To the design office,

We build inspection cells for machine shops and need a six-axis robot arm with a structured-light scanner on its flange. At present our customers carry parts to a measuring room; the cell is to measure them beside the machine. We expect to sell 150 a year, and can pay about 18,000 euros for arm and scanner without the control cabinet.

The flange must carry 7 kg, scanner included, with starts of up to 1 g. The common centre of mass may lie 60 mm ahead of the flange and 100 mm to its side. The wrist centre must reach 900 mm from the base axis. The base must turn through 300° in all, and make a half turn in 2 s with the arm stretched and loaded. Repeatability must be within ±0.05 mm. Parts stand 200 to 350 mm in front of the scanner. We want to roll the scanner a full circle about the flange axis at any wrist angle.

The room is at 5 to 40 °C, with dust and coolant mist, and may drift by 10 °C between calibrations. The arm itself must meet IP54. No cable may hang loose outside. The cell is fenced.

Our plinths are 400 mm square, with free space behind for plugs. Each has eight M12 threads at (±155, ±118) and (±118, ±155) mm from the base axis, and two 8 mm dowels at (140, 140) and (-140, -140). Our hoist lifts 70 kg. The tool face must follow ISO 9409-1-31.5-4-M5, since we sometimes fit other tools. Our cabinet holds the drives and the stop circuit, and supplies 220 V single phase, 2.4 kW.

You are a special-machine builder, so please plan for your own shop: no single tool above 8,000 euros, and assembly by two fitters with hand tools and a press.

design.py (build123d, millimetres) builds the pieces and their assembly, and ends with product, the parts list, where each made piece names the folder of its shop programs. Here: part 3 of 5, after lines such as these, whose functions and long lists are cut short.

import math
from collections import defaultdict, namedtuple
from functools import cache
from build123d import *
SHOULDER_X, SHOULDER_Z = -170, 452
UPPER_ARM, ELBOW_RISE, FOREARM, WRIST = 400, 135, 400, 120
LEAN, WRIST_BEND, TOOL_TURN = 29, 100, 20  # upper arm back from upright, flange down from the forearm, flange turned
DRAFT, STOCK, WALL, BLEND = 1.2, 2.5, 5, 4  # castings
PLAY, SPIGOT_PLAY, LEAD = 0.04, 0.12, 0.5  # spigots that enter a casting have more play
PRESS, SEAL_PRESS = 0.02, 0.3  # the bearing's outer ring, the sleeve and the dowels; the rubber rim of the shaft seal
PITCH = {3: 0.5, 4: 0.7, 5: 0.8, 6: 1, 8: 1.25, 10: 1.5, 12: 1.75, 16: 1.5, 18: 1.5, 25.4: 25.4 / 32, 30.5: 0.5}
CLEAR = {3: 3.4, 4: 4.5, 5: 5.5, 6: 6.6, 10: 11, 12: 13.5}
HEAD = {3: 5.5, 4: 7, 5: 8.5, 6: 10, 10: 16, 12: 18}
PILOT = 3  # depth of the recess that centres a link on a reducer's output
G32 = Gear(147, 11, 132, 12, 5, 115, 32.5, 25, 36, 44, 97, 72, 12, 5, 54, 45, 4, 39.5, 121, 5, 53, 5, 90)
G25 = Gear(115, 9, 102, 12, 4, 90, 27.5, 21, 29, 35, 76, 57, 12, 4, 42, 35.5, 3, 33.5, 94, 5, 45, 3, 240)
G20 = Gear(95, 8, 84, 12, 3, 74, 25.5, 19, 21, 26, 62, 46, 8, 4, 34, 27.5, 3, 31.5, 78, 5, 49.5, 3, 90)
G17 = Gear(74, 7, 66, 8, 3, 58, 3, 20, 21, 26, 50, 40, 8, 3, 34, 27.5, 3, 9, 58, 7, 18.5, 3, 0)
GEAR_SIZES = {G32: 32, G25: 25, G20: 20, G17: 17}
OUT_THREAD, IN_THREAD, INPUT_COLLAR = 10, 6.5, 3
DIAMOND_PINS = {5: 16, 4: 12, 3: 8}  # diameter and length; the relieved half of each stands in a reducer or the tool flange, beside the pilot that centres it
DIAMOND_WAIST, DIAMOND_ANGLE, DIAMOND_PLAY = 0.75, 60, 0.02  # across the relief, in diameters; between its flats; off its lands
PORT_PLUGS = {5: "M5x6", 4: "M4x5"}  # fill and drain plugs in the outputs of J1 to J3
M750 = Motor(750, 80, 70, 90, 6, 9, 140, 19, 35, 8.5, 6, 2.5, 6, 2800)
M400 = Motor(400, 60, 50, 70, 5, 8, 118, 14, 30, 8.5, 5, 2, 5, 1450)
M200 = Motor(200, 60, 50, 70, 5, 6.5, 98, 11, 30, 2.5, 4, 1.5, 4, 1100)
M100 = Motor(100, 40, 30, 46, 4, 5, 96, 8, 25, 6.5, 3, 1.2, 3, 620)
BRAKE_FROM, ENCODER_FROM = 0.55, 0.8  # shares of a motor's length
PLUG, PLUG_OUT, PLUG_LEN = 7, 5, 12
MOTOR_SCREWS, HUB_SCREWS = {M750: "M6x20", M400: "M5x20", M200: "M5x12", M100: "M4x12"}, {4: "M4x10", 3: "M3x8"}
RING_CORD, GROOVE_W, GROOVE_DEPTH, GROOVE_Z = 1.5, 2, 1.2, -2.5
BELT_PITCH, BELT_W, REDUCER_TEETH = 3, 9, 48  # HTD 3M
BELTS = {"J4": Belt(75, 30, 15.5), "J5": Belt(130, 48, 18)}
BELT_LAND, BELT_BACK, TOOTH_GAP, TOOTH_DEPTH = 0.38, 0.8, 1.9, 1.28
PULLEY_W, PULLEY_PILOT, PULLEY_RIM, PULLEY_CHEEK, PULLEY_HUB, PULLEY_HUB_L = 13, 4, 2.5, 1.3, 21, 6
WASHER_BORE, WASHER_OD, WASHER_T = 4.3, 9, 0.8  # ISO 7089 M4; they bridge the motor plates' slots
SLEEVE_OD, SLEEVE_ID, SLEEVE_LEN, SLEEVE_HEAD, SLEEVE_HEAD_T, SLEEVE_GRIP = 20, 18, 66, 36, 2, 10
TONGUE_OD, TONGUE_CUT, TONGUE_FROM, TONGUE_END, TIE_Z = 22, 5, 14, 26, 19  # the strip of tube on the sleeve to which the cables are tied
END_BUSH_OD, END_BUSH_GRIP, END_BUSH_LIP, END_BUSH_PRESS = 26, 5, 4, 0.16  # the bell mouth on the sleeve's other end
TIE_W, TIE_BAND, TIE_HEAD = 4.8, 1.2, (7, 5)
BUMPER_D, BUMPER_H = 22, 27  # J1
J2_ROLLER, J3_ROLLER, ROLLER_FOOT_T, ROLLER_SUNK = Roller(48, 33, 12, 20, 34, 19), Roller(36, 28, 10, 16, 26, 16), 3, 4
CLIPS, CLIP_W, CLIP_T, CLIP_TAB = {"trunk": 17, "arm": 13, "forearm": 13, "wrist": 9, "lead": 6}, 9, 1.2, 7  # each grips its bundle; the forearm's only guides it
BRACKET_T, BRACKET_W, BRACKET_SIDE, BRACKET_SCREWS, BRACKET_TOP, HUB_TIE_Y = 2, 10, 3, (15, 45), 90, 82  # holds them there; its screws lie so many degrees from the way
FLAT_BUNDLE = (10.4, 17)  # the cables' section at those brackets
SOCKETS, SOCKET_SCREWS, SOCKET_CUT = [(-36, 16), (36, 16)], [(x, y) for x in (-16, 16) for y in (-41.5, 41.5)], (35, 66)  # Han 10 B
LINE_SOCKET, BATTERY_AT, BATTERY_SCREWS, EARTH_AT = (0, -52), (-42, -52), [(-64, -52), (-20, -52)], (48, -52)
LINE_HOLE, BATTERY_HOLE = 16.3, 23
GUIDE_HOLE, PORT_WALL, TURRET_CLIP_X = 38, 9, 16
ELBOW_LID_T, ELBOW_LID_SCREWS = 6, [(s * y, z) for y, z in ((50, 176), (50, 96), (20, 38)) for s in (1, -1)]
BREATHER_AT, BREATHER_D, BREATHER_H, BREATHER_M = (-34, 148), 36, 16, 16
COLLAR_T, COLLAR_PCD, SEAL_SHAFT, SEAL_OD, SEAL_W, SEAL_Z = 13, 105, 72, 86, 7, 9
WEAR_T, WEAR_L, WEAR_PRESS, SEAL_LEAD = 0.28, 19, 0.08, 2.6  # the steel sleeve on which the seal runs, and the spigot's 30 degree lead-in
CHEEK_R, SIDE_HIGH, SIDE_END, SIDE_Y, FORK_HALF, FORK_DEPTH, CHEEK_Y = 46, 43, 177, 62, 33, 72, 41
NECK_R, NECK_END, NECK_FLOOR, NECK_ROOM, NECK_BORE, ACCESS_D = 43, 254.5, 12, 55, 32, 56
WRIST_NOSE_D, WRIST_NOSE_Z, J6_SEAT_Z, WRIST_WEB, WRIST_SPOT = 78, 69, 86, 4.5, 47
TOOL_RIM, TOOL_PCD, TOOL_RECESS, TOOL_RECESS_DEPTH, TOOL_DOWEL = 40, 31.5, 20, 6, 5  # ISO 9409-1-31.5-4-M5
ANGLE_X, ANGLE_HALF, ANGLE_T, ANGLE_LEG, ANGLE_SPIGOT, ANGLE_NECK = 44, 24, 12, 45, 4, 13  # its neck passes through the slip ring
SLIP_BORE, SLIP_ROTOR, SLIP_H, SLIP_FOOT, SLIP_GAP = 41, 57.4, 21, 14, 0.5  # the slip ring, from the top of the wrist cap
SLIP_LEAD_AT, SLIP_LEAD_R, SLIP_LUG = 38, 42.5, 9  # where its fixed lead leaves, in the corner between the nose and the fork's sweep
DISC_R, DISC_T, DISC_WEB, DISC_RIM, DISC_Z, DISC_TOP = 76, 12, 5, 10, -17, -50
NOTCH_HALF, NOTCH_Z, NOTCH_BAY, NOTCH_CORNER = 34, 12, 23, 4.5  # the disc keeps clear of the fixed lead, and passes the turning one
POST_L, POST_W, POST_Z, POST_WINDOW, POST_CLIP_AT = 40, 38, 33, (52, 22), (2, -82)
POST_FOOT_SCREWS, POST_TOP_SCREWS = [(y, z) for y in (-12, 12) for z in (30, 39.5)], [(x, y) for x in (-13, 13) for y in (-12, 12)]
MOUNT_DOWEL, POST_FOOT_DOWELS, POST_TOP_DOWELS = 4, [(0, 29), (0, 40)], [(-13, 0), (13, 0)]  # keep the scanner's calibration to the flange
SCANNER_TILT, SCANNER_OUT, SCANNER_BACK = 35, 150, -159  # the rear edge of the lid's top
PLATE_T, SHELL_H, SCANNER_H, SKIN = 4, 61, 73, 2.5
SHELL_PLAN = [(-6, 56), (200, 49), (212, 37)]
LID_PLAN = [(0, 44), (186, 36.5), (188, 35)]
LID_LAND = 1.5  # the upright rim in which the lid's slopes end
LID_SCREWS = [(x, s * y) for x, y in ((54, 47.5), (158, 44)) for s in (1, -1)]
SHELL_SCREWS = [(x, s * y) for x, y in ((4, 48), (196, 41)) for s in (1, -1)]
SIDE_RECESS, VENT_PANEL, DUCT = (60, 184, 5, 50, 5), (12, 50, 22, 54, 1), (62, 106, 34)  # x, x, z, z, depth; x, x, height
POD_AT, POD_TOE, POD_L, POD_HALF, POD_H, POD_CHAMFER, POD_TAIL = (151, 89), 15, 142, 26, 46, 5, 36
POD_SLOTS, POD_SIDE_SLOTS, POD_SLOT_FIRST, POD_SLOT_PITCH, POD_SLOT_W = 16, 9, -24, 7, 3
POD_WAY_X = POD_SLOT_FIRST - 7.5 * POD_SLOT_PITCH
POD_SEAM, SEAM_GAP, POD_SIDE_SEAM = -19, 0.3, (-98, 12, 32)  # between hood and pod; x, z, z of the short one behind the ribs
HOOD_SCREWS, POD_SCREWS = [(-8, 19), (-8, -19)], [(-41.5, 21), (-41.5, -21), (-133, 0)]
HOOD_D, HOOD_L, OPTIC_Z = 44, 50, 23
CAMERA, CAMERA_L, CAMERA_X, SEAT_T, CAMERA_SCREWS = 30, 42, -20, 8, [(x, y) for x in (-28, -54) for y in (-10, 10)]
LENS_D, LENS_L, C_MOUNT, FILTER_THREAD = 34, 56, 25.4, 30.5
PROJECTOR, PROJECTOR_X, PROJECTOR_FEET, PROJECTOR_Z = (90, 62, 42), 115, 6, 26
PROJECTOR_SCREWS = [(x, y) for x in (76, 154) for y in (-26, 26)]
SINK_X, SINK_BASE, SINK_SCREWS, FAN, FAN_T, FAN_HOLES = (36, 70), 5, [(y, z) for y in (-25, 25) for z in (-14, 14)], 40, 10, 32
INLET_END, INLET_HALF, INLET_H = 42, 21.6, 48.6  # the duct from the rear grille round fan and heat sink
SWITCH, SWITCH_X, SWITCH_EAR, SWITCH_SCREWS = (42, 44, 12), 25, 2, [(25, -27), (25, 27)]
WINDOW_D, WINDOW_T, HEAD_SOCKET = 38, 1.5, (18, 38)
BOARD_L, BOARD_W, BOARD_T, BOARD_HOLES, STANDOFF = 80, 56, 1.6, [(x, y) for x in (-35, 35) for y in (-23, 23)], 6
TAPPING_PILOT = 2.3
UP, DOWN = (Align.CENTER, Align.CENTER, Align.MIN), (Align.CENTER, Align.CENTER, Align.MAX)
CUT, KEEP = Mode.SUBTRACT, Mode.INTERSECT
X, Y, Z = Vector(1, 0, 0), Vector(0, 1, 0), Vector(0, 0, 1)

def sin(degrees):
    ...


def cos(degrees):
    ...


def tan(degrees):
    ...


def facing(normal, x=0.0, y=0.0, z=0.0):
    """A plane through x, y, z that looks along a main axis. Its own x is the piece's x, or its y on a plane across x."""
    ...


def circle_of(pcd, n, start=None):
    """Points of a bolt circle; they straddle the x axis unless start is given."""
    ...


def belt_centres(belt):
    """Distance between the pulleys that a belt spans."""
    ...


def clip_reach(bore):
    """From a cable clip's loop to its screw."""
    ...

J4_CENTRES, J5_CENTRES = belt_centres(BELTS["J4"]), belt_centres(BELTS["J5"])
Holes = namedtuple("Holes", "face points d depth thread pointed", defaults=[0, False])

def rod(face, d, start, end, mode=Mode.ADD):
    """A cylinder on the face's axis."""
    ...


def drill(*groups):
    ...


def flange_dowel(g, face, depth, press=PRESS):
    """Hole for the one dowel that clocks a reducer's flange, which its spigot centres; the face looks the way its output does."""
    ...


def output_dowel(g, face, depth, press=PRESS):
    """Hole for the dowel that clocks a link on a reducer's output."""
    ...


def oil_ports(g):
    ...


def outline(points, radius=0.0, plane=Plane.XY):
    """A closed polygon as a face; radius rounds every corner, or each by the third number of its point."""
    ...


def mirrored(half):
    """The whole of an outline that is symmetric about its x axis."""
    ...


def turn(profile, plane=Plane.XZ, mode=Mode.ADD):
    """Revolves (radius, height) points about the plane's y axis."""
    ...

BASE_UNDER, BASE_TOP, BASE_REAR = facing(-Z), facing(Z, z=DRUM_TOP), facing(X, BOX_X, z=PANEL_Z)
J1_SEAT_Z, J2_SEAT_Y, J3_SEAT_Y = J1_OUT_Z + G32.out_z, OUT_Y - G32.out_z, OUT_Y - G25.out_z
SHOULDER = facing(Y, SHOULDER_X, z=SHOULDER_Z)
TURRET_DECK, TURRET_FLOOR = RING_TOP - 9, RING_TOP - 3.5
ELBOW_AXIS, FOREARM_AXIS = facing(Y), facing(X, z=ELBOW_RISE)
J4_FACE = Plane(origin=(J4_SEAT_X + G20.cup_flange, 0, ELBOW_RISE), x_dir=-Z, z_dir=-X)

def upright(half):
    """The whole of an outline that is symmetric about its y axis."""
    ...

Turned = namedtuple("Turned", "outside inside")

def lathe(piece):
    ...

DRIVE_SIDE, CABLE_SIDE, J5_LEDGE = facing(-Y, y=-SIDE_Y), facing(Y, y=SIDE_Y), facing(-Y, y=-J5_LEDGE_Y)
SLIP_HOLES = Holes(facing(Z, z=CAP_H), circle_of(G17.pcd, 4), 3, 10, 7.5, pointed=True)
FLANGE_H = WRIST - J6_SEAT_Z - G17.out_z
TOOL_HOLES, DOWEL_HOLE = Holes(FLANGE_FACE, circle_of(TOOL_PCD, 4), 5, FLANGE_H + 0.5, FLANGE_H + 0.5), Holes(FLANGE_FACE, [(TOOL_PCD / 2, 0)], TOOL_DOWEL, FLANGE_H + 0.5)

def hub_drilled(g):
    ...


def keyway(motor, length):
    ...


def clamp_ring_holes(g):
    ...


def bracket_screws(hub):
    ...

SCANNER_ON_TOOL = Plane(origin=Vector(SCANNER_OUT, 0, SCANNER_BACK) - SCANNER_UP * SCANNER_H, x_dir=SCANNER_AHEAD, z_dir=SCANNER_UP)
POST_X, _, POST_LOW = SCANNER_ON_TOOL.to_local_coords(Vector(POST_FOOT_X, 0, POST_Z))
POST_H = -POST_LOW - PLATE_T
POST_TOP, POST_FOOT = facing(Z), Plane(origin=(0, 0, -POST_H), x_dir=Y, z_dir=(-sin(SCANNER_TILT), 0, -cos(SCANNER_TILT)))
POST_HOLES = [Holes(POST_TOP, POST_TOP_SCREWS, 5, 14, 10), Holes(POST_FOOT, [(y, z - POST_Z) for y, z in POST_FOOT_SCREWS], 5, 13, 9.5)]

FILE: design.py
POST_DOWELS = [Holes(POST_TOP, POST_TOP_DOWELS, MOUNT_DOWEL - PRESS, 10, pointed=True), Holes(POST_FOOT, [(y, z - POST_Z) for y, z in POST_FOOT_DOWELS], MOUNT_DOWEL, 10, pointed=True)]
POST_CLIP_HOLE = Holes(facing(Y, POST_CLIP_AT[0], POST_W / 2, POST_CLIP_AT[1]), [(0, 0)], 4, 10, 8.5, pointed=True)
ANGLE_UNDER, ANGLE_SIDE = facing(Z, z=ANGLE_NECK + ANGLE_T), facing(X, ANGLE_X)
ANGLE_PLAN = mirrored([(-ANGLE_HALF, ANGLE_HALF, 12), (ANGLE_X, ANGLE_HALF)])
ANGLE_RECESSES = Holes(ANGLE_UNDER, TOOL_HOLES.points, 10, 5.5)
ANGLE_HOLES = [Holes(ANGLE_UNDER, TOOL_HOLES.points, CLEAR[5], ANGLE_NECK + ANGLE_T + 0.5), Holes(ANGLE_SIDE, POST_FOOT_SCREWS, CLEAR[5], ANGLE_T + 0.5)]
ANGLE_PIN = Holes(facing(-Z), DOWEL_HOLE.points, TOOL_DOWEL - PRESS, DIAMOND_PINS[TOOL_DOWEL] / 2 + 0.5, pointed=True)
ANGLE_DOWELS = Holes(ANGLE_SIDE, POST_FOOT_DOWELS, MOUNT_DOWEL - PRESS, ANGLE_T + 0.5)


@cache
def make_mount_angle():
    with BuildPart() as angle:
        extrude(outline(ANGLE_PLAN, plane=Plane.XY.offset(ANGLE_NECK)), ANGLE_T)
        with Locations((ANGLE_X, 0, ANGLE_NECK)):
            Box(ANGLE_T, 2 * ANGLE_HALF, ANGLE_LEG - ANGLE_NECK, align=(Align.MAX, Align.CENTER, Align.MIN))
        rod(Plane.XY, TOOL_RIM, 0, ANGLE_NECK)
        r = TOOL_RECESS / 2 - PLAY / 2
        turn([(0, 0), (r, 0), (r, LEAD - ANGLE_SPIGOT), (r - LEAD, -ANGLE_SPIGOT), (0, -ANGLE_SPIGOT)])
        drill(ANGLE_RECESSES, *ANGLE_HOLES, ANGLE_PIN, ANGLE_DOWELS)
    return angle.part


DISC = Turned([(DISC_R, 0), (DISC_R, DISC_T - 4), (DISC_R - 4, DISC_T)], [(0, 0), (0, DISC_WEB), (DISC_R - DISC_RIM, DISC_WEB), (DISC_R - DISC_RIM + 1, DISC_T)])
DISC_DRILLED = [Holes(facing(Z, z=DISC_WEB), [(y, z - DISC_Z) for y, z in points], d, DISC_WEB + 0.5) for points, d in ((POST_FOOT_SCREWS, CLEAR[5]), (POST_FOOT_DOWELS, MOUNT_DOWEL + 0.2))]


def disc_notch(face):
    """Room for the wrist's nose and the slip ring, with a bay for the lead to the scanner."""
    bay = NOTCH_HALF - 10
    corners = [(-NOTCH_HALF, DISC_TOP - 12, NOTCH_CORNER), (-NOTCH_HALF, NOTCH_Z, NOTCH_CORNER), (bay, NOTCH_Z, 1), (bay, NOTCH_BAY, NOTCH_CORNER), (NOTCH_HALF, NOTCH_BAY, NOTCH_CORNER), (NOTCH_HALF, DISC_TOP - 12, NOTCH_CORNER)]
    return outline([(-y, z - DISC_Z, r) for y, z, r in corners], plane=face)


@cache
def make_mount_disc():
    with BuildPart() as disc:
        lathe(DISC)
        split(bisect_by=facing(Y, y=DISC_TOP - DISC_Z))  # room for the fork
        extrude(disc_notch(Plane.XY), DISC_T, mode=CUT)
        drill(*DISC_DRILLED)
    return disc.part


POST_TOE = ANGLE_LEG - POST_Z  # the foot ends with the angle's leg, inside the disc's rim
POST_SIDE = [
    (-POST_L / 2, 0), (POST_L / 2, 0), (POST_L / 2, -POST_H + (POST_L / 2 * cos(SCANNER_TILT) - POST_TOE) / sin(SCANNER_TILT)),
    (POST_TOE * cos(SCANNER_TILT), -POST_H - POST_TOE * sin(SCANNER_TILT)), (-POST_L / 2, -POST_H + POST_L / 2 * tan(SCANNER_TILT)),
]
POST_WINDOW_Z = -20 - POST_WINDOW[0] / 2

@cache
def make_mount_post():
    with BuildPart() as post:
        with BuildSketch(Plane.XZ):
            add(outline(POST_SIDE))
            with Locations((0, POST_WINDOW_Z)):
                SlotOverall(*POST_WINDOW, rotation=90, mode=CUT)
        extrude(amount=POST_W / 2, both=True)
        drill(*POST_HOLES, *POST_DOWELS, POST_CLIP_HOLE)
    return post.part


# ================================================================ Scanner
def pod_place(side):
    """side: 1 on +y, -1 on -y."""
    return Pos(POD_AT[0], side * POD_AT[1]) * Rot(0, 0, -side * POD_TOE)


def on_pods(points):
    return [tuple((pod_place(side) * Pos(*p)).position)[:2] for side in (1, -1) for p in points]


def pod_plan(z, inset):
    half, tail = POD_HALF - inset, POD_TAIL - POD_L
    with BuildSketch(Plane.XY.offset(z)) as plan:
        with BuildLine():
            Polyline((tail, half), (-min(inset, SKIN) * (inset != POD_CHAMFER), half), (-min(inset, SKIN) * (inset != POD_CHAMFER), -half), (tail, -half))
            corner = Vector(inset - POD_L + 7, 0.66 * half)
            Spline((tail, -half), (corner.X + 3, -corner.Y), (inset - POD_L, 0), (corner.X + 3, corner.Y), (tail, half), tangents=[(-1, 0), (1, 0)])
        make_face()
    return plan.sketch.face()


def shell_half(x):
    """Half the width of the centre shell at x."""
    (x0, y0), (x1, y1) = SHELL_PLAN[:2]
    return y0 + (y1 - y0) * (x - x0) / (x1 - x0)


def shell_plan(inset):
    (x0, y0), (x1, y1), (x2, y2) = SHELL_PLAN
    return mirrored([(x0 + inset, y0 - inset), (x1 - 0.4 * inset, y1 - inset), (x2 - inset, y2 - 0.4 * inset)])


def side_recess(x0, x1, z0, z1, depth, mode=CUT):
    for s in (1, -1):
        plan = [(x0, s * (shell_half(x0) - depth)), (x1, s * (shell_half(x1) - depth)), (x1, s * 60), (x0, s * 60)]
        extrude(outline(plan, plane=Plane.XY.offset(z0)), z1 - z0, mode=mode)


PLATE_DRILLED = [
    Holes(facing(Z, z=PLATE_T), SHELL_SCREWS + on_pods(HOOD_SCREWS + POD_SCREWS + CAMERA_SCREWS) + PROJECTOR_SCREWS, CLEAR[3], PLATE_T),
    Holes(facing(Z, z=PLATE_T), [(POST_X + x, y) for x, y in POST_TOP_SCREWS], CLEAR[5], PLATE_T),
]
PLATE_DOWELS = Holes(facing(Z, z=PLATE_T), [(POST_X + x, y) for x, y in POST_TOP_DOWELS], MOUNT_DOWEL, PLATE_T)


@cache
def make_optical_plate():
    with BuildPart() as plate:
        with BuildSketch():
            add(outline(shell_plan(0)))
            for side in (1, -1):
                add(pod_place(side) * outline(mirrored([(0, POD_HALF, 1), (POD_TAIL - POD_L, POD_HALF, 30), (12 - POD_L, 17, 12), (-POD_L, 7, 8)])))
            with Locations(((DUCT[0] + DUCT[1]) / 2, 0)):
                Rectangle(DUCT[1] - DUCT[0], 2 * POD_AT[1] + 10)
            with Locations(HEAD_SOCKET):
                Circle(LINE_HOLE / 2, mode=CUT)
        extrude(amount=PLATE_T)
        drill(*PLATE_DRILLED, PLATE_DOWELS)
    return plate.part


@cache
def make_camera_seat():
    with BuildPart() as seat:
        with BuildSketch():
            with Locations((CAMERA_X - CAMERA_L / 2, 0)):
                RectangleRounded(CAMERA_L, CAMERA + 4, 3)
        extrude(amount=SEAT_T)
        with Locations(*CAMERA_SCREWS):
            Hole(CLEAR[3] / 2)
    return seat.part


def pilot_holes(face, points, depth):
    drill(Holes(face, points, TAPPING_PILOT, depth))


INLET_ROOF, FAN_X = facing(Z, z=INLET_H + SKIN), SINK_X[0] - FAN_T / 2


@cache
def make_scanner_shell():
    x0, x1, _, z1, depth = SIDE_RECESS
    duct_x, duct_l, front = (DUCT[0] + DUCT[1]) / 2, DUCT[1] - DUCT[0], facing(X, SHELL_PLAN[-1][0], z=PROJECTOR_Z)
    with BuildPart() as room:
        extrude(outline(shell_plan(SKIN)), SHELL_H)
        side_recess(x0 - SKIN, x1 + SKIN, 0, z1 + SKIN, depth + SKIN)
        for points, low, high in ((LID_SCREWS, z1, SHELL_H), (SHELL_SCREWS, 0, 14)):
            with BuildSketch(Plane.XY.offset(low)):
                for x, y in points:
                    with Locations((x, y + math.copysign(4, y))):
                        SlotCenterToCenter(8, 8, rotation=90)
            extrude(amount=high - low, mode=CUT)
        with Locations((INLET_END, 0)):  # the inlet duct: the fan draws outside air alone
            Box(2 * INLET_END, 2 * (INLET_HALF + SKIN), INLET_H + SKIN, align=(Align.MAX, Align.CENTER, Align.MIN), mode=CUT)
            Box(INLET_END - SHELL_PLAN[0][0] - SKIN, 2 * INLET_HALF, INLET_H, align=(Align.MAX, Align.CENTER, Align.MIN))
        with Locations((FAN_X, -INLET_HALF)):  # notch for the fan's leads
            Box(5, 4 * SKIN, 12, align=UP)
        with Locations(INLET_ROOF), Locations(*SWITCH_SCREWS):
            Box(8, 8, 12, align=DOWN, mode=CUT)
    with BuildPart() as shell:
        extrude(outline(shell_plan(0)), SHELL_H)
        side_recess(*SIDE_RECESS)
        side_recess(*VENT_PANEL)
        with Locations((duct_x, 0)):  # the ribbed ducts to the pods
            Box(duct_l, 2 * POD_AT[1], DUCT[2], align=UP)
            Box(duct_l - 2 * SKIN, 2 * POD_AT[1], DUCT[2] - 4, align=UP, mode=CUT)
            with Locations((0, 0, DUCT[2]), ), Locations((0, 72), (0, -72)), GridLocations(5, 1, 8, 1):
                Box(2, 44, 1.5, align=DOWN, mode=CUT)
        for side in (1, -1):
            with Locations(pod_place(side)):
                Box(2 * POD_L, 2 * POD_HALF + 0.6, POD_H, align=UP, mode=CUT)
            with Locations((33, side * 54, 38)), GridLocations(4, 1, 7, 1):
                Box(1.8, 10, 22, mode=CUT)
        add(room.part, mode=CUT)
        with Locations(facing(-X, SHELL_PLAN[0][0], z=OPTIC_Z + 4)), GridLocations(5, 1, 9, 1):  # the fan's inlet
            Box(3, 38, 2 * SKIN + 0.2, mode=CUT)
        rod(front, WINDOW_D + 0.2, -WINDOW_T, 0, CUT)
        rod(front, WINDOW_D - 5, -6, 0, CUT)
        pilot_holes(facing(Z, z=SHELL_H), LID_SCREWS, 8.5)
        pilot_holes(facing(-Z), SHELL_SCREWS, 11)
        pilot_holes(INLET_ROOF, SWITCH_SCREWS, 9)
    return shell.part


LID_SCREW_Z = 2.5


@cache
def make_scanner_lid():
    high = SCANNER_H - SHELL_H
    with BuildPart() as room:
        loft([outline(shell_plan(SKIN + 1.5)), outline(mirrored([(x + (2 if x < 50 else -2), y - 1.5) for x, y in LID_PLAN]), plane=Plane.XY.offset(high - SKIN))], ruled=True)
        with Locations(*LID_SCREWS):
            Cylinder(5.5, high, align=UP, mode=CUT)
    with BuildPart() as lid:
        extrude(outline(shell_plan(0)), LID_LAND)
        loft([outline(shell_plan(0), plane=Plane.XY.offset(LID_LAND)), outline(mirrored(LID_PLAN), plane=Plane.XY.offset(high))], ruled=True)
        add(room.part, mode=CUT)
        top = facing(Z, z=high)
        drill(Holes(top, LID_SCREWS, 6.5, high - LID_SCREW_Z), Holes(top, LID_SCREWS, CLEAR[3], high))
    return lid.part


@cache
def pod_shell():
    """Pod and lens hood, before they are parted."""
    side_top = POD_H - POD_CHAMFER
    with BuildPart() as room:
        loft([pod_plan(0, SKIN), pod_plan(side_top - 1, SKIN), pod_plan(POD_H - SKIN, POD_CHAMFER + 1)], ruled=True)
        with Locations(*HOOD_SCREWS, POD_SCREWS[-1]):
            Box(12, 11, 12, align=UP, mode=CUT)
    with BuildPart() as shell:
        loft([pod_plan(0, 0), pod_plan(side_top, 0), pod_plan(POD_H, POD_CHAMFER)], ruled=True)
        add(room.part, mode=CUT)
    return shell.part


@cache
def make_lens_hood():
    """Goes on last, when the lens is focused and locked."""
    front = facing(X, z=OPTIC_Z)
    with BuildPart() as hood:
        add(pod_shell())
        split(bisect_by=facing(X, POD_SEAM + SEAM_GAP))
        rod(front, HOOD_D, -1, HOOD_L)
        rod(front, HOOD_D - 2 * SKIN, -SKIN - 1, HOOD_L, CUT)
        pilot_holes(facing(-Z), HOOD_SCREWS, 10)
    return hood.part


@cache
def make_right_pod():
    """The pod on +y, which takes its cables from -y."""
    seam_x, seam_low, seam_high = POD_SIDE_SEAM
    with BuildPart() as pod:
        add(pod_shell())
        for k in range(POD_SLOTS):
            x = POD_SLOT_FIRST - k * POD_SLOT_PITCH
            tail = max(0, POD_TAIL - POD_L - x + 2) / (POD_TAIL - 3)
            wide, low = (2 * POD_HALF + 2, 7) if k < POD_SIDE_SLOTS else (2 * (POD_HALF - POD_CHAMFER - 2.5) * math.sqrt(1 - tail**2), POD_H - SKIN - 1.5)
            with Locations((x, 0, low)):
                Box(POD_SLOT_W, wide, POD_H, align=UP, mode=CUT)
        with Locations((POD_SLOT_FIRST - (POD_SIDE_SLOTS - 1) * POD_SLOT_PITCH / 2, 0, DUCT[2] - 5)), GridLocations(1, 2 * POD_HALF - 2 * SKIN - 2, 1, 2):
            Box((POD_SIDE_SLOTS + 1) * POD_SLOT_PITCH, 3, 11, align=UP)  # rails inside that tie the ribs together
        with Locations(*POD_SCREWS[:2]):
            Box(POD_SLOT_PITCH + POD_SLOT_W, 7, 12, align=UP)
        with Locations((seam_x, 0, seam_low)), GridLocations(1, 2 * POD_HALF, 1, 2):
            Box(0.8, 1, seam_high - seam_low, align=UP, mode=CUT)
        with Locations((POD_WAY_X, -POD_HALF, 7)):  # the cables' way into the duct
            Box(POD_SLOT_PITCH + POD_SLOT_W, 8, DUCT[2] - 12, align=UP, mode=CUT)
        split(bisect_by=facing(-X, POD_SEAM))
        pilot_holes(facing(-Z), POD_SCREWS, 10)
    return pod.part


@cache
def make_left_pod():
    with BuildPart() as pod:
        add(make_right_pod())
        mirror(about=Plane.XZ, mode=Mode.REPLACE)
    return pod.part


@cache
def make_trigger_board():
    with BuildPart() as board:
        with BuildSketch():
            Rectangle(BOARD_L, BOARD_W)
            with Locations(*BOARD_HOLES):
                Circle(1.6, mode=CUT)
        extrude(amount=BOARD_T)
    return board.part


# ================================================================ Bought units
def threads(*groups):
    """The tapped holes of a bought piece, as product lists them."""
    return [{"male": False, "d": h.d, "pitch": PITCH[h.d], "from": tuple(h.face.from_local_coords((*p, 0))), "to": tuple(h.face.from_local_coords((*p, -h.depth)))} for h in groups for p in h.points]


def output_threads(g):
    return Holes(facing(Z, z=g.out_z), circle_of(g.out_pcd, g.out_n) + oil_ports(g) * (g in (G32, G25)), g.out_m, OUT_THREAD)


def input_threads(g):
    return Holes(facing(-Z, z=-g.in_z), circle_of(g.in_pcd, 6), g.in_m, IN_THREAD)


@cache
def make_reducer_housing(g):
    """Circular spline, and the outer ring of the crossed roller bearing."""
    r, top, inner = g.body / 2 - PLAY / 4, g.out_z - PILOT - 1, g.out_d / 2 + 0.3
    with BuildPart() as housing:
        lathe(Turned([(r - 0.8, -g.depth), (r, 0.8 - g.depth), (r, 0), (g.od / 2, 0), (g.od / 2, g.flange), (r, g.flange), (r, top - 0.8), (r - 0.8, top)], [(g.shaft / 2 + 0.3, -g.depth), (g.shaft / 2 + 0.3, 2), (inner, 2), (inner, top)]))
        drill(Holes(facing(Z, z=g.flange), circle_of(g.pcd, g.n), g.m + 0.5, g.flange), flange_dowel(g, facing(Z, z=g.flange), g.flange, 0))
    return housing.part


@cache
def make_reducer_output(g):
    r, bore = g.out_d / 2 - PLAY / 4, g.shaft / 2 + 0.3
    with BuildPart() as output:
        turn([(bore + INPUT_COLLAR, 2.3), (r, 2.3), (r, g.out_z - LEAD), (r - LEAD, g.out_z), (bore, g.out_z), (bore, 2.6 + INPUT_COLLAR), (bore + INPUT_COLLAR, 2.6 + INPUT_COLLAR)])
        drill(output_threads(g), output_dowel(g, facing(Z, z=g.out_z), DIAMOND_PINS[g.out_m] / 2 + 1, 0))
    return output.part


@cache
def make_reducer_input(g):
    """The hollow shaft of the wave generator."""
    r, shoulder, top = g.in_d / 2 - PLAY / 4, -g.depth - 0.3, g.out_z - 1
    with BuildPart() as shaft:
        turn([(g.bore / 2, -g.in_z), (r, -g.in_z), (r, shoulder), (g.shaft / 2, shoulder), (g.shaft / 2, top), (g.bore / 2, top)])
        turn([(g.bore / 2, 2.3), (g.shaft / 2 + INPUT_COLLAR, 2.3), (g.shaft / 2 + INPUT_COLLAR, 2.3 + INPUT_COLLAR), (g.bore / 2, 2.3 + INPUT_COLLAR)])
        drill(input_threads(g))
    return shaft.part


def motor_body(m, start, end):
    """A length of a motor's square frame, notched for the screws."""
    notch = m.pcd / 2 * cos(45) - HEAD[m.m] / 2 - 0.8
    with Locations((0, 0, -start)):
        Box(m.frame, 2 * notch, end - start, align=DOWN)
        Box(2 * notch, m.frame, end - start, align=DOWN)


def plug_at(m, encoder):
    """Middle of a motor's plug for power and brake, or for the encoder."""
    share = ENCODER_FROM if encoder else BRAKE_FROM
    return Vector(m.frame / 2 + PLUG_OUT - PLUG / 2, (1 if encoder else -1) * (m.frame - 20) / 4, -share * m.length - PLUG_LEN / 2 - 1)


def motor_plug(m, encoder):
    with Locations(plug_at(m, encoder) + X * PLUG / 2):
        Box(PLUG + m.frame / 4, PLUG, PLUG_LEN, align=(Align.MAX, Align.CENTER, Align.CENTER))


def end_thread(m):
    return Holes(facing(Z, z=m.shaft_len), [(0, 0)], m.end_m, 2.8 * m.end_m)


@cache
def make_motor_stator(m):
    """Flange on z = 0, shaft toward +z."""
    with BuildPart() as stator:
        with BuildSketch():
            Rectangle(m.frame, m.frame)
            Circle(m.pcd / 2 + HEAD[m.m] / 2 + 0.5, mode=KEEP)
            with Locations(*circle_of(m.pcd, 4)):
                Circle(CLEAR[m.m] / 2, mode=CUT)
        extrude(amount=-m.flange)
        rod(Plane.XY, m.pilot - PLAY, 0, 2.5)
        motor_body(m, m.flange, BRAKE_FROM * m.length)
        rod(Plane.XY, m.shaft + 3.4, 3, -m.length, CUT)
        rod(Plane.XY, m.frame / 2 + 0.8, -m.flange - 3.5, -BRAKE_FROM * m.length + 3.5, CUT)
    return stator.part


@cache
def make_motor_brake(m):
    with BuildPart() as brake:
        rod(Plane.XY, 0.9 * m.frame, -BRAKE_FROM * m.length, -ENCODER_FROM * m.length)
        motor_plug(m, False)
        rod(Plane.XY, m.shaft + 3.4, 0, -m.length, CUT)
    return brake.part


@cache
def make_motor_encoder(m):
    with BuildPart() as encoder:
        rod(Plane.XY, 0.84 * m.frame, -ENCODER_FROM * m.length, -m.length)
        chamfer(encoder.edges().sort_by(Axis.Z)[0], 2)
        motor_plug(m, True)
        rod(Plane.XY, m.shaft + 3.4, 0, -ENCODER_FROM * m.length - 8.5, CUT)
    return encoder.part


@cache
def make_motor_rotor(m):
    with BuildPart() as rotor:
        rod(Plane.XY, m.shaft + 3, m.shoulder, -ENCODER_FROM * m.length - 8)
        rod(Plane.XY, m.frame / 2, -m.flange - 4, -BRAKE_FROM * m.length + 4)
        rod(Plane.XY, m.shaft - PLAY / 2, m.shoulder, m.shaft_len)
        with Locations((m.shaft / 2 + m.key_high, 0, m.shoulder + 1.5)):  # its key
            Box(m.key_high + 1, m.key - PLAY / 2, m.shaft_len - m.shoulder - 3, align=(Align.MAX, Align.CENTER, Align.MIN))
        drill(end_thread(m))
    return rotor.part


def pulley_r(teeth):
    return teeth * BELT_PITCH / (2 * math.pi) - BELT_LAND


def pulley_grooves(teeth, top):
    return Holes(facing(Z, z=top), circle_of(2 * (pulley_r(teeth) - TOOTH_DEPTH) + TOOTH_GAP, teeth, 0), TOOTH_GAP, PULLEY_W)


PULLEY_BACK, PULLEY_HOLES = PULLEY_PILOT - PULLEY_W, Holes(facing(Z), circle_of(G20.in_pcd, 6), CLEAR[3], G20.hub_flange)
PULLEY_SET_SCREW = Holes(facing(Y, y=PULLEY_HUB / 2, z=PULLEY_W + PULLEY_HUB_L / 2), [(0, 0)], 3, 5.5)


@cache
def make_reducer_pulley():
    r = pulley_r(REDUCER_TEETH)
    with BuildPart() as pulley:
        lathe(Turned(
            [(r - LEAD, PULLEY_BACK), (r, PULLEY_BACK + LEAD), (r, PULLEY_PILOT)],
            [(18, PULLEY_BACK), (18, -G20.hub_flange), (G20.bore / 2, -G20.hub_flange), (G20.bore / 2, 0), (G20.in_d / 2, 0), (G20.in_d / 2, PULLEY_PILOT - LEAD), (G20.in_d / 2 + LEAD, PULLEY_PILOT)],
        ))
        drill(pulley_grooves(REDUCER_TEETH, PULLEY_PILOT), PULLEY_HOLES)
    return pulley.part


@cache
def make_motor_pulley(teeth):
    with BuildPart() as pulley:
        Cylinder(pulley_r(teeth), PULLEY_W, align=UP)
        drill(pulley_grooves(teeth, PULLEY_W))
        for z in (0, PULLEY_W - PULLEY_CHEEK):
            rod(Plane.XY, 2 * (pulley_r(teeth) + PULLEY_RIM), z, z + PULLEY_CHEEK)
        rod(Plane.XY, PULLEY_HUB, PULLEY_W, PULLEY_W + PULLEY_HUB_L)
        Hole(M200.shaft / 2)
        keyway(M200, PULLEY_W + PULLEY_HUB_L)
        drill(PULLEY_SET_SCREW)
    return pulley.part


@cache
def make_belt(size):
    """Round the reducer's pulley on the origin and the motor's on +x."""
    span, big, small = belt_centres(size), pulley_r(REDUCER_TEETH), pulley_r(size.motor_teeth)
    slant = math.degrees(math.asin((big - small) / span))

    def loop(out):
        a, b = Vector(sin(slant), cos(slant)) * (big + out), Vector(span, 0) + Vector(sin(slant), cos(slant)) * (small + out)
        return Wire([Edge.make_line(a, b), Edge.make_three_point_arc(b, (span + small + out, 0), (b.X, -b.Y)), Edge.make_line((b.X, -b.Y), (a.X, -a.Y)), Edge.make_three_point_arc((a.X, -a.Y), (-big - out, 0), a)])

    with BuildPart() as belt:
        extrude(Face(loop(BELT_LAND + BELT_BACK), [loop(0)]), BELT_W / 2, both=True)
    return belt.part


@cache
def make_ring(bore, od, high):
    """Washers, the bumper and bearing rings."""
    with BuildPart() as ring:
        Cylinder(od / 2, high, align=UP)
        Hole(bore / 2)
    return ring.part


def make_bumper():
    return make_ring(CLEAR[10], BUMPER_D, BUMPER_H)


@cache
def make_stop_roller(roller):
    """Polyurethane on a steel sleeve, whose flange stands on the boss and whose spigot takes the shear."""
    r, spigot, foot = roller.d / 2, (roller.spigot - SPIGOT_PLAY) / 2, roller.foot / 2
    with BuildPart() as stop:
        turn([(0, LEAD - ROLLER_SUNK), (spigot, LEAD - ROLLER_SUNK), (spigot, 0), (foot, 0), (foot, ROLLER_FOOT_T), (r, ROLLER_FOOT_T, 1.5), (r, roller.high, 1.5), (0, roller.high)])
        Hole(CLEAR[roller.m] / 2)
    return stop.part


def make_wear_sleeve():
    return make_ring(SEAL_SHAFT - WEAR_PRESS, SEAL_SHAFT + 2 * WEAR_T, WEAR_L)


@cache
def make_end_bush():
    """On the end of the cable sleeve, which lies on -z."""
    tube, bore, r = (SLEEVE_OD - END_BUSH_PRESS) / 2, SLEEVE_ID / 2, END_BUSH_OD / 2
    with BuildPart() as bush:
        turn([(tube + LEAD, -END_BUSH_GRIP), (r - 1, -END_BUSH_GRIP), (r, END_BUSH_LIP, 0.5), (bore, END_BUSH_LIP, 3), (bore, 0), (tube, 0), (tube, LEAD - END_BUSH_GRIP)])
    return bush.part


SLIP_TOP, SLIP_LEAD_Z = facing(Z, z=SLIP_H), SLIP_H + SLIP_GAP + SLIP_LUG / 2 + 1
SLIP_LEAD_Y = ANGLE_HALF + SLIP_GAP / 2 + SLIP_LUG / 2


@cache
def make_slip_ring_stator():
    with BuildPart() as stator:
        Cylinder(WRIST_NOSE_D / 2, SLIP_H, align=UP)
        Hole((SLIP_ROTOR + SLIP_GAP) / 2)
        with BuildSketch(Plane.XY.offset(1)):  # the gland of its lead
            with PolarLocations(SLIP_LEAD_R - 2, 1, SLIP_LEAD_AT):
                SlotCenterToCenter(4, SLIP_LUG - 1)
        extrude(amount=SLIP_FOOT - 2)
        drill(Holes(SLIP_TOP, SLIP_HOLES.points, 6, SLIP_H - SLIP_FOOT), Holes(SLIP_TOP, SLIP_HOLES.points, CLEAR[3], SLIP_H))
    return stator.part


@cache
def make_slip_ring_rotor():
    """Its two lugs stand astride the mount angle, which turns it; the lead leaves one of them."""
    top = SLIP_H + SLIP_GAP
    with BuildPart() as rotor:
        rod(Plane.XY, SLIP_ROTOR, 3 + SLIP_GAP, top)
        Hole(SLIP_BORE / 2)
        with Locations((0, SLIP_LEAD_Y, top), (0, -SLIP_LEAD_Y, top)):
            Box(2 * SLIP_LUG, SLIP_LUG, SLIP_LUG + 2, align=UP)
    return rotor.part


@cache
def make_o_ring(bore):
    with BuildPart() as ring:
        Torus((bore + RING_CORD) / 2, RING_CORD / 2)
    return ring.part


@cache
def make_shaft_seal():
    r, out = SEAL_SHAFT / 2 + WEAR_T, (SEAL_OD + SEAL_PRESS) / 2
    with BuildPart() as seal:
        turn([(out, 0), (out, SEAL_W), (out - 1.6, SEAL_W), (out - 1.6, 2), (r + 2.2, 2), (r + 2.2, SEAL_W - 0.5), (r - 0.2, 5), (r + 1.2, 2), (r + 1.2, 0)])
    return seal.part


def tie_round(loop, head, side):
    """A cable tie drawn tight on an outline; its head stands at that y, toward that side."""
    with BuildPart() as tie:
        with BuildSketch():
            offset(loop, TIE_BAND)
            with Locations((0, head + side * TIE_HEAD[1] / 2)):
                Rectangle(*TIE_HEAD)
            add(loop, mode=CUT)
        extrude(amount=TIE_W)
    return tie.part


TIED_R = 5.3  # the bundle that passes J4
TIED_Y = SLEEVE_ID / 2 - TIED_R


@cache
def make_cable_tie():
    """Round the sleeve's tongue, which lies on +y, and the cables."""
    edge = Vector(math.sqrt((TONGUE_OD / 2) ** 2 - TONGUE_CUT**2), TONGUE_CUT)
    to_edge = edge - Y * TIED_Y
    touch = Y * TIED_Y + to_edge.normalized().rotate(Axis.Z, -math.degrees(math.acos(TIED_R / to_edge.length))) * TIED_R
    with BuildSketch() as loop:
        with BuildLine():
            under = ThreePointArc(edge, (0, TONGUE_OD / 2), (-edge.X, edge.Y))
            over = ThreePointArc((-touch.X, touch.Y), (0, TIED_Y - TIED_R), touch)
            Line(under @ 1, over @ 0)
            Line(over @ 1, under @ 0)
        make_face()
    return tie_round(loop.sketch, TIED_Y - TIED_R, -1)


@cache
def make_hub_tie():
    """Round a cable bracket's waist, which lies on +y, and the cables."""
    waist, (thick, wide) = BRACKET_W / 2 - 1, FLAT_BUNDLE
    return tie_round(outline(upright([(waist, BRACKET_T, 0), (thick / 2, -thick / 2, 8), (thick / 2, -wide, thick / 2 - 0.2)])), BRACKET_T, 1)


@cache
def make_snap_bush(hole, wall, closed=False):
    """Its slit skirt snaps behind the wall; closed, it is a blanking plug."""
    r = hole / 2 - 0.1
    with BuildPart() as bush:
        middle = [(r - 1.2, 0), (0, 0), (0, 1.5)] if closed else [(r - 1.2, 0), (r, 1.5)]
        turn([(r + 2, 1.5), (r + 2, 0), (r, 0), (r, -wall), (r + 0.5, -wall - 0.3), (r - 0.4, -wall - 3), (r - 1.2, -wall - 3), *middle])
        with PolarLocations(r, 8):
            Box(6, 3 if closed else 2, wall + 4, align=DOWN, mode=CUT)
    return bush.part


def make_guide_bush():
    return make_snap_bush(GUIDE_HOLE, TURRET_FLOOR - TURRET_DECK + 0.3)


def make_fork_cap():
    return make_snap_bush(ACCESS_D, WALL + 0.8, closed=True)


@cache
def make_breather():
    r = BREATHER_D / 2
    with BuildPart() as breather:
        turn([(0, -ELBOW_LID_T - 2), (BREATHER_M / 2, -ELBOW_LID_T - 2), (BREATHER_M / 2, 0), (r - 4, 0), (r - 4, 3), (r, 3), (r, BREATHER_H, 5), (0, BREATHER_H)])
    return breather.part


CLIP_NUT = Holes(facing(Z, z=2 * CLIP_T + 3.2), [(0, 0)], 4, 3.2)


def clip_middle(bore):
    return Vector(-clip_reach(bore), 0, bore / 2 + CLIP_T + 0.1)


@cache
def make_cable_clip(bore, nut=False):
    """Its screw stands on the origin, its loop lies along y on -x."""
    loop = facing(Y, *clip_middle(bore))
    with BuildPart() as clip:
        with BuildSketch():
            with Locations((-clip_reach(bore) / 2, 0)):
                SlotCenterToCenter(clip_reach(bore), CLIP_W - 0.2)
            Circle(CLEAR[4] / 2, mode=CUT)
        extrude(amount=2 * CLIP_T)
        rod(loop, bore + 2 * CLIP_T, -CLIP_W / 2, CLIP_W / 2)
        rod(loop, bore, -CLIP_W, CLIP_W, CUT)
        if nut:
            with Locations((0, 0, 2 * CLIP_T)):
                add(make_nut(CLIP_NUT.d, 7, CLIP_NUT.depth))
    return clip.part


SOCKET_FLANGE, SOCKET_BACK, TAG_T = 4, 18, 0.8
LINE_SOCKET_BACK, WRIST_SOCKET_BACK, LINE_SOCKET_TOP, LINE_PLUG_Z, LINE_PLUG_OUT = 12, 16, 14, 19, 18
CELL_D, CELL_L, HOLDER_BACK, HOLDER_FOOT, HOLDER_TOP = 14.5, 50.5, 50, 4, 10  # size AA, IEC 14505
HOLDER_THREAD = Holes(facing(Z, z=HOLDER_TOP), [(0, 0)], 18, 7)
CELL_Z = HOLDER_TOP - HOLDER_THREAD.depth - CELL_L


@cache
def make_socket():
    with BuildPart() as socket:
        with BuildSketch():
            RectangleRounded(43, 93, 4)
            with Locations(*SOCKET_SCREWS):
                Circle(CLEAR[4] / 2, mode=CUT)
        extrude(amount=SOCKET_FLANGE)
        with BuildSketch():
            RectangleRounded(43, 73, 5)
        extrude(amount=28)
        with Locations((0, 0, 28)):
            Box(34, 64, 12, align=DOWN, mode=CUT)
            with GridLocations(5, 8, 6, 7):
                Cylinder(1.2, 40, mode=CUT)
        with BuildSketch():
            RectangleRounded(SOCKET_CUT[0] - 1, SOCKET_CUT[1] - 1, 3)
        extrude(amount=-SOCKET_BACK)
        with Locations((0, 0, 16)), GridLocations(46, 1, 2, 1):  # the locking lever
            Box(3, 60, 8)
    return socket.part


@cache
def make_line_socket(back=LINE_SOCKET_BACK):
    with BuildPart() as socket:
        with BuildSketch():
            RegularPolygon(9.5, 6, major_radius=False)
        extrude(amount=4)
        rod(Plane.XY, 16, -back, LINE_SOCKET_TOP)
        rod(Plane.XY, 11, 6, LINE_SOCKET_TOP, CUT)
    return socket.part


@cache
def make_line_plug():
    """On its socket's origin; the lead leaves on +x."""
    with BuildPart() as plug:
        turn([(8, 6), (10, 6), (10, LINE_SOCKET_TOP + 1), (8, LINE_SOCKET_TOP + 2), (8, 22), (6, 24.5), (0, 24.5), (0, LINE_SOCKET_TOP), (8, LINE_SOCKET_TOP)])
        rod(facing(X, z=LINE_PLUG_Z), 9.6, 0, LINE_PLUG_OUT)
    return plug.part


@cache
def make_battery_holder():
    with BuildPart() as holder:
        with BuildSketch():
            SlotCenterToCenter(BATTERY_SCREWS[1][0] - BATTERY_SCREWS[0][0], 10)
            Circle(BATTERY_HOLE / 2 + 3)
            with Locations(*[(x - BATTERY_AT[0], 0) for x, _ in BATTERY_SCREWS]):
                Circle(CLEAR[4] / 2, mode=CUT)
        extrude(amount=HOLDER_FOOT)
        rod(Plane.XY, BATTERY_HOLE - 0.5, -HOLDER_BACK, HOLDER_TOP)
        rod(Plane.XY, CELL_D + 0.5, CELL_Z, HOLDER_TOP, CUT)
        drill(HOLDER_THREAD)
    return holder.part


@cache
def make_battery_cap():
    with BuildPart() as cap:
        rod(Plane.XY, BATTERY_HOLE, 0, 7)
        rod(Plane.XY, HOLDER_THREAD.d, 0, -HOLDER_THREAD.depth)
    return cap.part


@cache
def make_battery():
    with BuildPart() as cell:
        rod(Plane.XY, CELL_D, 0, CELL_L - 1.5)
        rod(Plane.XY, 5, 0, CELL_L)
    return cell.part


PROJECTOR_TOP = PROJECTOR_FEET + PROJECTOR[2]
PROJECTOR_THREADS = [Holes(facing(-Z), PROJECTOR_SCREWS, 3, 8), Holes(facing(Z, PROJECTOR_X, z=PROJECTOR_TOP), BOARD_HOLES, 3, 8), Holes(facing(-X, SINK_X[1], z=PROJECTOR_Z), SINK_SCREWS, 3, 8)]
SINK_FOOT, FAN_THREADS = facing(-X, SINK_X[1] - SINK_BASE, z=PROJECTOR_Z), Holes(facing(-X, SINK_X[0], z=PROJECTOR_Z), circle_of(FAN_HOLES / cos(45), 4), 3, 8)
CAMERA_SOCKETS = Holes(facing(-X, CAMERA_X - CAMERA_L, z=OPTIC_Z), [(0, -4), (0, 7)], 8, 3)  # power and trigger; data
SWITCH_PORTS = {"left camera": -15, "power": 0, "right camera": 15}  # on its front
SWITCH_FRONT, SWITCH_SIDE = facing(X, SWITCH_X + SWITCH[0] / 2, z=SWITCH[2] / 2), facing(Y, SWITCH_X - 12, SWITCH[1] / 2, SWITCH[2] / 2)
CAMERA_THREADS = Holes(facing(-Z, z=SEAT_T), CAMERA_SCREWS, 3, 5)


@cache
def make_projector():
    with BuildPart() as projector:
        with Locations((PROJECTOR_X, 0, PROJECTOR_FEET)):
            Box(*PROJECTOR, align=UP)
        with Locations(*PROJECTOR_SCREWS):
            Cylinder(4, PROJECTOR_FEET, align=UP)
        rod(facing(X, z=PROJECTOR_Z), 32, PROJECTOR_X, SHELL_PLAN[-1][0] - 8)
        rod(facing(X, z=PROJECTOR_Z), 26, SHELL_PLAN[-1][0] - 10, SHELL_PLAN[-1][0], CUT)
        drill(*PROJECTOR_THREADS)
    return projector.part


@cache
def make_heat_sink():
    """Its foot is screwed to the projector's back, on thermal paste; it stands clear of the optical plate."""
    fins = SINK_X[1] - SINK_X[0] - SINK_BASE
    with BuildPart() as heat_sink:
        with Locations((SINK_X[0], 0, PROJECTOR_TOP)):
            Box(fins, FAN + 2, PROJECTOR_TOP - 0.5, align=(Align.MIN, Align.CENTER, Align.MAX))
        with Locations((SINK_X[0], 0, PROJECTOR_Z)), GridLocations(1, 4, 1, 7):
            Box(fins, 2.6, 2 * PROJECTOR_Z - 18, align=(Align.MIN, Align.CENTER, Align.CENTER), mode=CUT)
        with Locations((SINK_X[1] - SINK_BASE, 0, PROJECTOR_Z)):
            Box(14, FAN + 2, 22, align=(Align.MAX, Align.CENTER, Align.CENTER), mode=CUT)
        with Locations((SINK_X[1], 0, PROJECTOR_TOP)):
            Box(SINK_BASE, PROJECTOR[1] - 2, PROJECTOR[2], align=(Align.MAX, Align.CENTER, Align.MAX))
        drill(FAN_THREADS, Holes(SINK_FOOT, SINK_SCREWS, CLEAR[3], SINK_BASE))
    return heat_sink.part


@cache
def make_switch():
    with BuildPart() as switch:
        with BuildSketch():
            with Locations((SWITCH_X, 0)):
                SlotCenterToCenter(2 * SWITCH_SCREWS[1][1], 8, rotation=90)
            with Locations(*SWITCH_SCREWS):
                Circle(CLEAR[3] / 2, mode=CUT)
        extrude(amount=SWITCH_EAR)
        with Locations((SWITCH_X, 0)):
            Box(*SWITCH, align=UP)
        with Locations(SWITCH_SIDE, *[SWITCH_FRONT.location * Pos(y, 0) for y in SWITCH_PORTS.values()]):
            Box(9, 6, 3, align=DOWN, mode=CUT)
    return switch.part


@cache
def make_fan():
    with BuildPart() as fan:
        with BuildSketch():
            RectangleRounded(FAN, FAN, 3)
            Circle(FAN / 2 - 1.2, mode=CUT)
            Circle(9)
            with PolarLocations(13.5, 7):
                Rectangle(12, 1.5, rotation=20)
            with Locations(*FAN_THREADS.points):
                Circle(CLEAR[3] / 2, mode=CUT)
        extrude(amount=FAN_T)
    return fan.part


@cache
def make_camera():
    with BuildPart() as camera:
        with Locations((CAMERA_X, 0, SEAT_T)):
            Box(CAMERA_L, CAMERA, CAMERA, align=(Align.MAX, Align.CENTER, Align.MIN))
        rod(facing(X, CAMERA_X, z=OPTIC_Z), C_MOUNT, 0, -5, CUT)
        drill(CAMERA_THREADS, CAMERA_SOCKETS)
    return camera.part


@cache
def make_lens():
    with BuildPart() as lens:
        rod(Plane.XY, LENS_D, 0, LENS_L)
        rod(Plane.XY, C_MOUNT, -4, 0)
        rod(Plane.XY, FILTER_THREAD, LENS_L - 3.5, LENS_L, CUT)
    return lens.part


@cache
def make_filter():
    with BuildPart() as glass:
        rod(Plane.XY, LENS_D - 1, 0, 4)
        rod(Plane.XY, FILTER_THREAD, -2.5, 0)
    return glass.part


@cache
def make_window():
    with BuildPart() as glass:
        Cylinder(WINDOW_D / 2, WINDOW_T, align=UP)
    return glass.part


@cache
def make_standoff():
    with BuildPart() as standoff:
        with BuildSketch():
            RegularPolygon(2.75, 6, major_radius=False)
        extrude(amount=STANDOFF)
        rod(Plane.XY, 3, -6, 0)
        rod(Plane.XY, 3, STANDOFF - 5, STANDOFF, CUT)
    return standoff.part


@cache
def make_dowel(d, length):
    with BuildPart() as dowel:
        Cylinder(d / 2, length, align=UP)
        chamfer(dowel.edges().filter_by(GeomType.CIRCLE), d / 10)
    return dowel.part

@cache
def make_diamond_pin(d):
    """Its shank is ground to m6, like a dowel; its upper half is relieved along x, and bears on two lands along y."""
    length, waist = DIAMOND_PINS[d], DIAMOND_WAIST * d / 2
    tip = waist / tan(DIAMOND_ANGLE / 2)
    with BuildPart() as pin:
        Cylinder(d / 2, length / 2, align=UP)
        with BuildSketch(Plane.XY.offset(length / 2)):
            Circle((d - DIAMOND_PLAY) / 2)
            Polygon((waist, 0), (0, tip), (-waist, 0), (0, -tip), mode=KEEP)
        extrude(amount=length / 2)
        add(make_dowel(d, length), mode=KEEP)  # the lead-in at both ends
    return pin.part


@cache
def make_nut(d, across, high):
    with BuildPart() as nut:
        with BuildSketch():
            RegularPolygon(across / 2, 6, major_radius=False)
            Circle(d / 2, mode=CUT)
        extrude(amount=high)
    return nut.part


@cache
def make_screw(name):
    """A standard screw by its name; the face that bears on the work, or the top of a sunk or set screw, lies on z = 0."""
    kind, size = name.split()
    d, length = (float(v) for v in size.lstrip("M").split("x"))
    r = d / 2
    head = {
        "ISO4762": [(r, 0), (HEAD.get(d, 0) / 2, 0), (HEAD.get(d, 0) / 2, 0.9 * d), (HEAD.get(d, 0) / 2 - 0.1 * d, d), (0, d)],
        "ISO7380": [(r, 0), (0.95 * d, 0), (0.95 * d, 0.1 * d), (0.75 * d, 0.38 * d), (0.4 * d, 0.55 * d), (0, 0.55 * d)],
        "ISO10642": [(r, -0.62 * d), (1.12 * d, 0), (0, 0)],
        "ISO4026": [(r, 0), (0, 0)],
        "TAPPING": [(r, 0), (2.75, 0), (2.75, 1.4), (1.8, 2.4), (0, 2.4)],
    }[kind]
    key = {"ISO4762": {3: 2.5, 4: 3, 5: 4, 6: 5, 10: 8, 12: 10}, "ISO4026": {3: 1.5, 4: 2, 5: 2.5, 10: 5}}.get(kind, {2.9: 1.8, 3: 2, 4: 2.5, 5: 3, 6: 4})[d]
    tip = [(0.3, -length), (r, 0.8 * d - length)] if kind == "TAPPING" else [(r - 0.12 * d, -length), (r, 0.12 * d - length)]
    with BuildPart() as screw:
        turn([(0, -length), *tip, *head])
        with BuildSketch(Plane.XY.offset(head[-1][1])):
            RegularPolygon(key / 2, 6, major_radius=False)
        extrude(amount=-0.4 * d, mode=CUT)
    return screw.part


# ================================================================ Assembly
WORLD = Location()
ARM = Pos(SHOULDER_X, 0, SHOULDER_Z) * Rot(0, LEAN, 0)
ELBOW = Pos((ARM * Pos(0, 0, UPPER_ARM)).position)
FORK = ELBOW * Pos(-FOREARM, 0, ELBOW_RISE)
HAND = FORK * Rot(0, 270 - WRIST_BEND, 0)
TOOL = HAND * Pos(0, 0, WRIST) * Rot(0, 0, -TOOL_TURN)
SCANNER = TOOL * SCANNER_ON_TOOL.location
PANEL, TOOL_SEAT = BASE_REAR.location, TOOL * Pos(0, 0, -FLANGE_H)
LINKS = {"base": WORLD, "turret": WORLD, "upper arm": ARM, "elbow": ELBOW, "forearm": FORK, "wrist": HAND}

# Each reducer's seat, with z toward its output
J1_SEAT = facing(-Z, z=J1_SEAT_Z).location
J2_SEAT = SHOULDER.offset(J2_SEAT_Y).location
J3_SEAT = ELBOW * ELBOW_AXIS.offset(J3_SEAT_Y).location
J4_SEAT = ELBOW * J4_FACE.offset(G20.cup_flange).location
J5_SEAT = FORK * facing(Y, y=-CHEEK_Y - G17.flange).location
J6_SEAT = HAND * Pos(0, 0, J6_SEAT_Z)
J4_PLATE, J5_PLATE = J4_SEAT * Pos(0, 0, -G20.motor_z), FORK * J5_LEDGE.location
MOTORS = {  # each motor's kind, link and flange, turned to where its plugs look
    "J1": (M750, "turret", J1_SEAT * Pos(0, 0, -G32.motor_z)),
    "J2": (M750, "turret", J2_SEAT * Pos(0, 0, -G32.motor_z) * Rot(0, 0, 90)),
    "J3": (M400, "elbow", J3_SEAT * Pos(0, 0, -G25.motor_z)),
    "J4": (M200, "elbow", J4_PLATE * Pos(J4_CENTRES, 0) * Rot(0, 0, 180)),
    "J5": (M200, "forearm", J5_PLATE * Pos(J5_CENTRES, 0)),
    "J6": (M100, "wrist", J6_SEAT * Pos(0, 0, -G17.motor_z) * Rot(0, 0, 180)),
}
# Screws in metal are threadlocked; those at the reducers are of class 12.9 where they bear on steel, and 8.8 on aluminium. Covers, lids and plates close on flange sealant.
SCREW_KINDS = {"Cap screw": "ISO4762", "Button screw": "ISO7380", "Sunk screw": "ISO10642", "Port plug": "ISO4026", "Set screw": "ISO4026", "Tapping screw": "TAPPING"}
PLACES, BODIES, PRESSED = defaultdict(list), defaultdict(list, base=[]), []


def point(place, *at):
    return tuple(round(v, 3) for v in (place * Pos(*at)).position)


def heading(place, way=Z):
    return tuple(round(v, 6) for v in (place * Pos(way)).position - place.position)


def copies(piece, shape):
    return [place * shape for place in PLACES[piece]]


def fit(piece, body, *places, way=Z, travel=120):
    """Gives a body copies of a piece, and returns the step that brings them in; way is in the piece's own frame."""
    names = [f"{piece}-{len(PLACES[piece]) + k + 1}" for k in range(len(places))]
    PLACES[piece] += places
    BODIES[body] += names
    return {"put": names, "from": heading(places[0], way), "travel": travel}


def together(*steps):
    """The parts of one bought unit go in as one."""
    return {**steps[0], "put": [name for step in steps for name in step["put"]]}


def group(name, steps, way, travel=300):
    return [{"group": name, "steps": steps}, {"put": [f"@{name}"], "from": tuple(way), "travel": travel}]


def screws(size, body, place, face, points, kind="Cap screw", travel=120):
    """Screws whose heads bear on the face."""
    return fit(f"{kind} {size}", body, *[place * face.location * Pos(*p) for p in points], travel=travel)


def closed_by(piece, body, place, thick, size, points, kind="Cap screw"):
    """A cover or plate, and its screws."""
    return [fit(piece, body, place), screws(size, body, place, facing(Z, z=thick), points, kind)]


def dowels(into, body, place, holes, length, proud):
    """Dowels that are pressed into a piece, and stand so far out of it."""
    step = fit(f"Dowel {round(holes.d)}x{length}", body, *[place * holes.face.location * Pos(*p, proud - length) for p in holes.points], travel=length + 10)
    PRESSED.extend([name, f"{into}-1", "press"] for name in step["put"])
    return step


def diamond_pin(into, body, place, hole):
    """It is pressed in with its relief toward the axis, so that it only clocks what the pilot centres."""
    d, (x, y) = round(hole.d), hole.points[0]
    seat = place * hole.face.location * Pos(x, y, -DIAMOND_PINS[d] / 2) * Rot(0, 0, math.degrees(math.atan2(y, x)))
    step = fit(f"Diamond pin {d}", body, seat, travel=DIAMOND_PINS[d] + 10)
    PRESSED.append([*step["put"], f"{into}-1", "press"])
    return step


def clamped(g, body, place, size, travel=120):
    """The clamp ring of J1, J2 or J3, and the output's screws."""
    return [fit(f"Clamp ring {GEAR_SIZES[g]}", body, place, travel=travel), screws(size, body, place, clamp_ring_holes(g).face, circle_of(g.out_pcd, g.out_n), travel=travel)]


def clipped(piece, body, place):
    return closed_by(piece, body, place, 2 * CLIP_T, "M4x10", [(0, 0)])


def reducer(unit, seat, link, output_seat, driven, rotor, way=Z):
    return together(fit(f"{unit} circular spline", link, seat, way=way), fit(f"{unit} flexspline", driven, output_seat), fit(f"{unit} wave generator", rotor, seat))


def motor(axis, keyed):
    """keyed: its rotor's place, with the key on +x."""
    m, link, flange = MOTORS[axis]
    parts = [fit(f"{m.watts} W {part}", link, flange, way=-Z) for part in ("stator", "brake", "encoder")]
    held = screws(MOTOR_SCREWS[m], link, flange, facing(-Z, z=-m.flange), circle_of(m.pcd, 4), travel=m.length + 20)
    return [together(*parts, fit(f"{m.watts} W rotor", f"{axis} rotor", keyed)), held]


def o_ring(g, seat, link):  # it is folded to get into its groove
    return {"put": fit(f"O-ring {g.body}", link, seat * Pos(0, 0, GROOVE_Z))["put"], "in_place": "opened"}


def cartridge(axis, unit, g, seat, output_seat, driven):
    """Reducer, hub, adapter and motor, built on the bench and put in from the output's side."""
    link, rotor, size = MOTORS[axis][1], f"{axis} rotor", GEAR_SIZES[g]
    hub, keyed = seat * Pos(0, 0, -g.in_z - g.hub_flange), seat * Pos(0, 0, -g.motor_z)
    cup = [fit(f"Adapter {size}", link, seat, way=-Z)]
    steps = [
        reducer(unit, seat, link, output_seat, driven, rotor),
        *([] if g is G17 else [screws(PORT_PLUGS[g.out_m], driven, output_seat, output_threads(g).face, oil_ports(g), "Port plug")]),
        fit(f"Input hub {size}", rotor, hub, way=-Z),
        screws(HUB_SCREWS[g.in_m], rotor, hub, facing(-Z), hub_drilled(g).points),
        *(cup if g is G17 else group(f"{axis} adapter", [*cup, o_ring(g, seat, link)], heading(seat, -Z))),
        *motor(axis, keyed),
    ]
    return group(f"{axis} drive", steps, heading(seat))


def reducer_pulley(axis, g, seat):
    pulley = seat * Pos(0, 0, -g.in_z)
    return [fit("Reducer pulley", f"{axis} input", pulley, way=-Z), screws(HUB_SCREWS[g.in_m], f"{axis} input", pulley, facing(-Z, z=-g.hub_flange), PULLEY_HOLES.points)]


def belt_motor(axis, pulley, plate, way, screw_face, slots):
    """Motor, pulley and belt are put together on their plate; the belt then slides over the reducer's pulley, which has no cheeks."""
    m, link, flange = MOTORS[axis]
    middle = flange * Pos(0, 0, BELTS[axis].middle)
    seat = middle * Pos(0, 0, -PULLEY_W / 2)
    steps = [
        fit(f"{axis} motor plate", link, plate),
        *motor(axis, flange),
        fit(pulley, f"{axis} rotor", seat),
        screws("M3x5", f"{axis} rotor", seat, PULLEY_SET_SCREW.face.offset(-PLAY / 4), [(0, 0)], "Set screw", 20),
        {"put": fit(f"{axis} belt", link, plate * Pos(0, 0, BELTS[axis].middle))["put"], "in_place": "wound"},  # the endless belt is slipped over the pulley's cheek
    ]
    washers = fit("Washer M4", link, *[plate * screw_face.location * Pos(*p) for p in slots], travel=160)
    return [*group(f"{axis} motor", steps, way), washers, screws("M4x14", link, plate, screw_face.offset(WASHER_T), slots, travel=160)]


def bracket_place(hub, seat, way):
    return seat * Pos(0, 0, hub.gear.flange) * Rot(0, 0, -way)


def flange_ring(axis, hub, place, link, size, bracket_size):
    """The screws of the J2 or J3 reducer; two beside the cables hold their bracket too."""
    held = bracket_screws(hub)
    others = [p for p in circle_of(hub.gear.pcd, hub.gear.n) if min(math.dist(p, q) for q in held) > 1]
    return [screws(size, link, place, facing(Z), others), *closed_by(f"{axis} cable bracket", link, place, BRACKET_T, bracket_size, held)]


def stop_rollers(axis, roller, link, place, faces, size):
    return [step for face in faces for step in closed_by(f"{axis} stop roller", link, place * face.location, roller.high, size, [(0, 0)])]
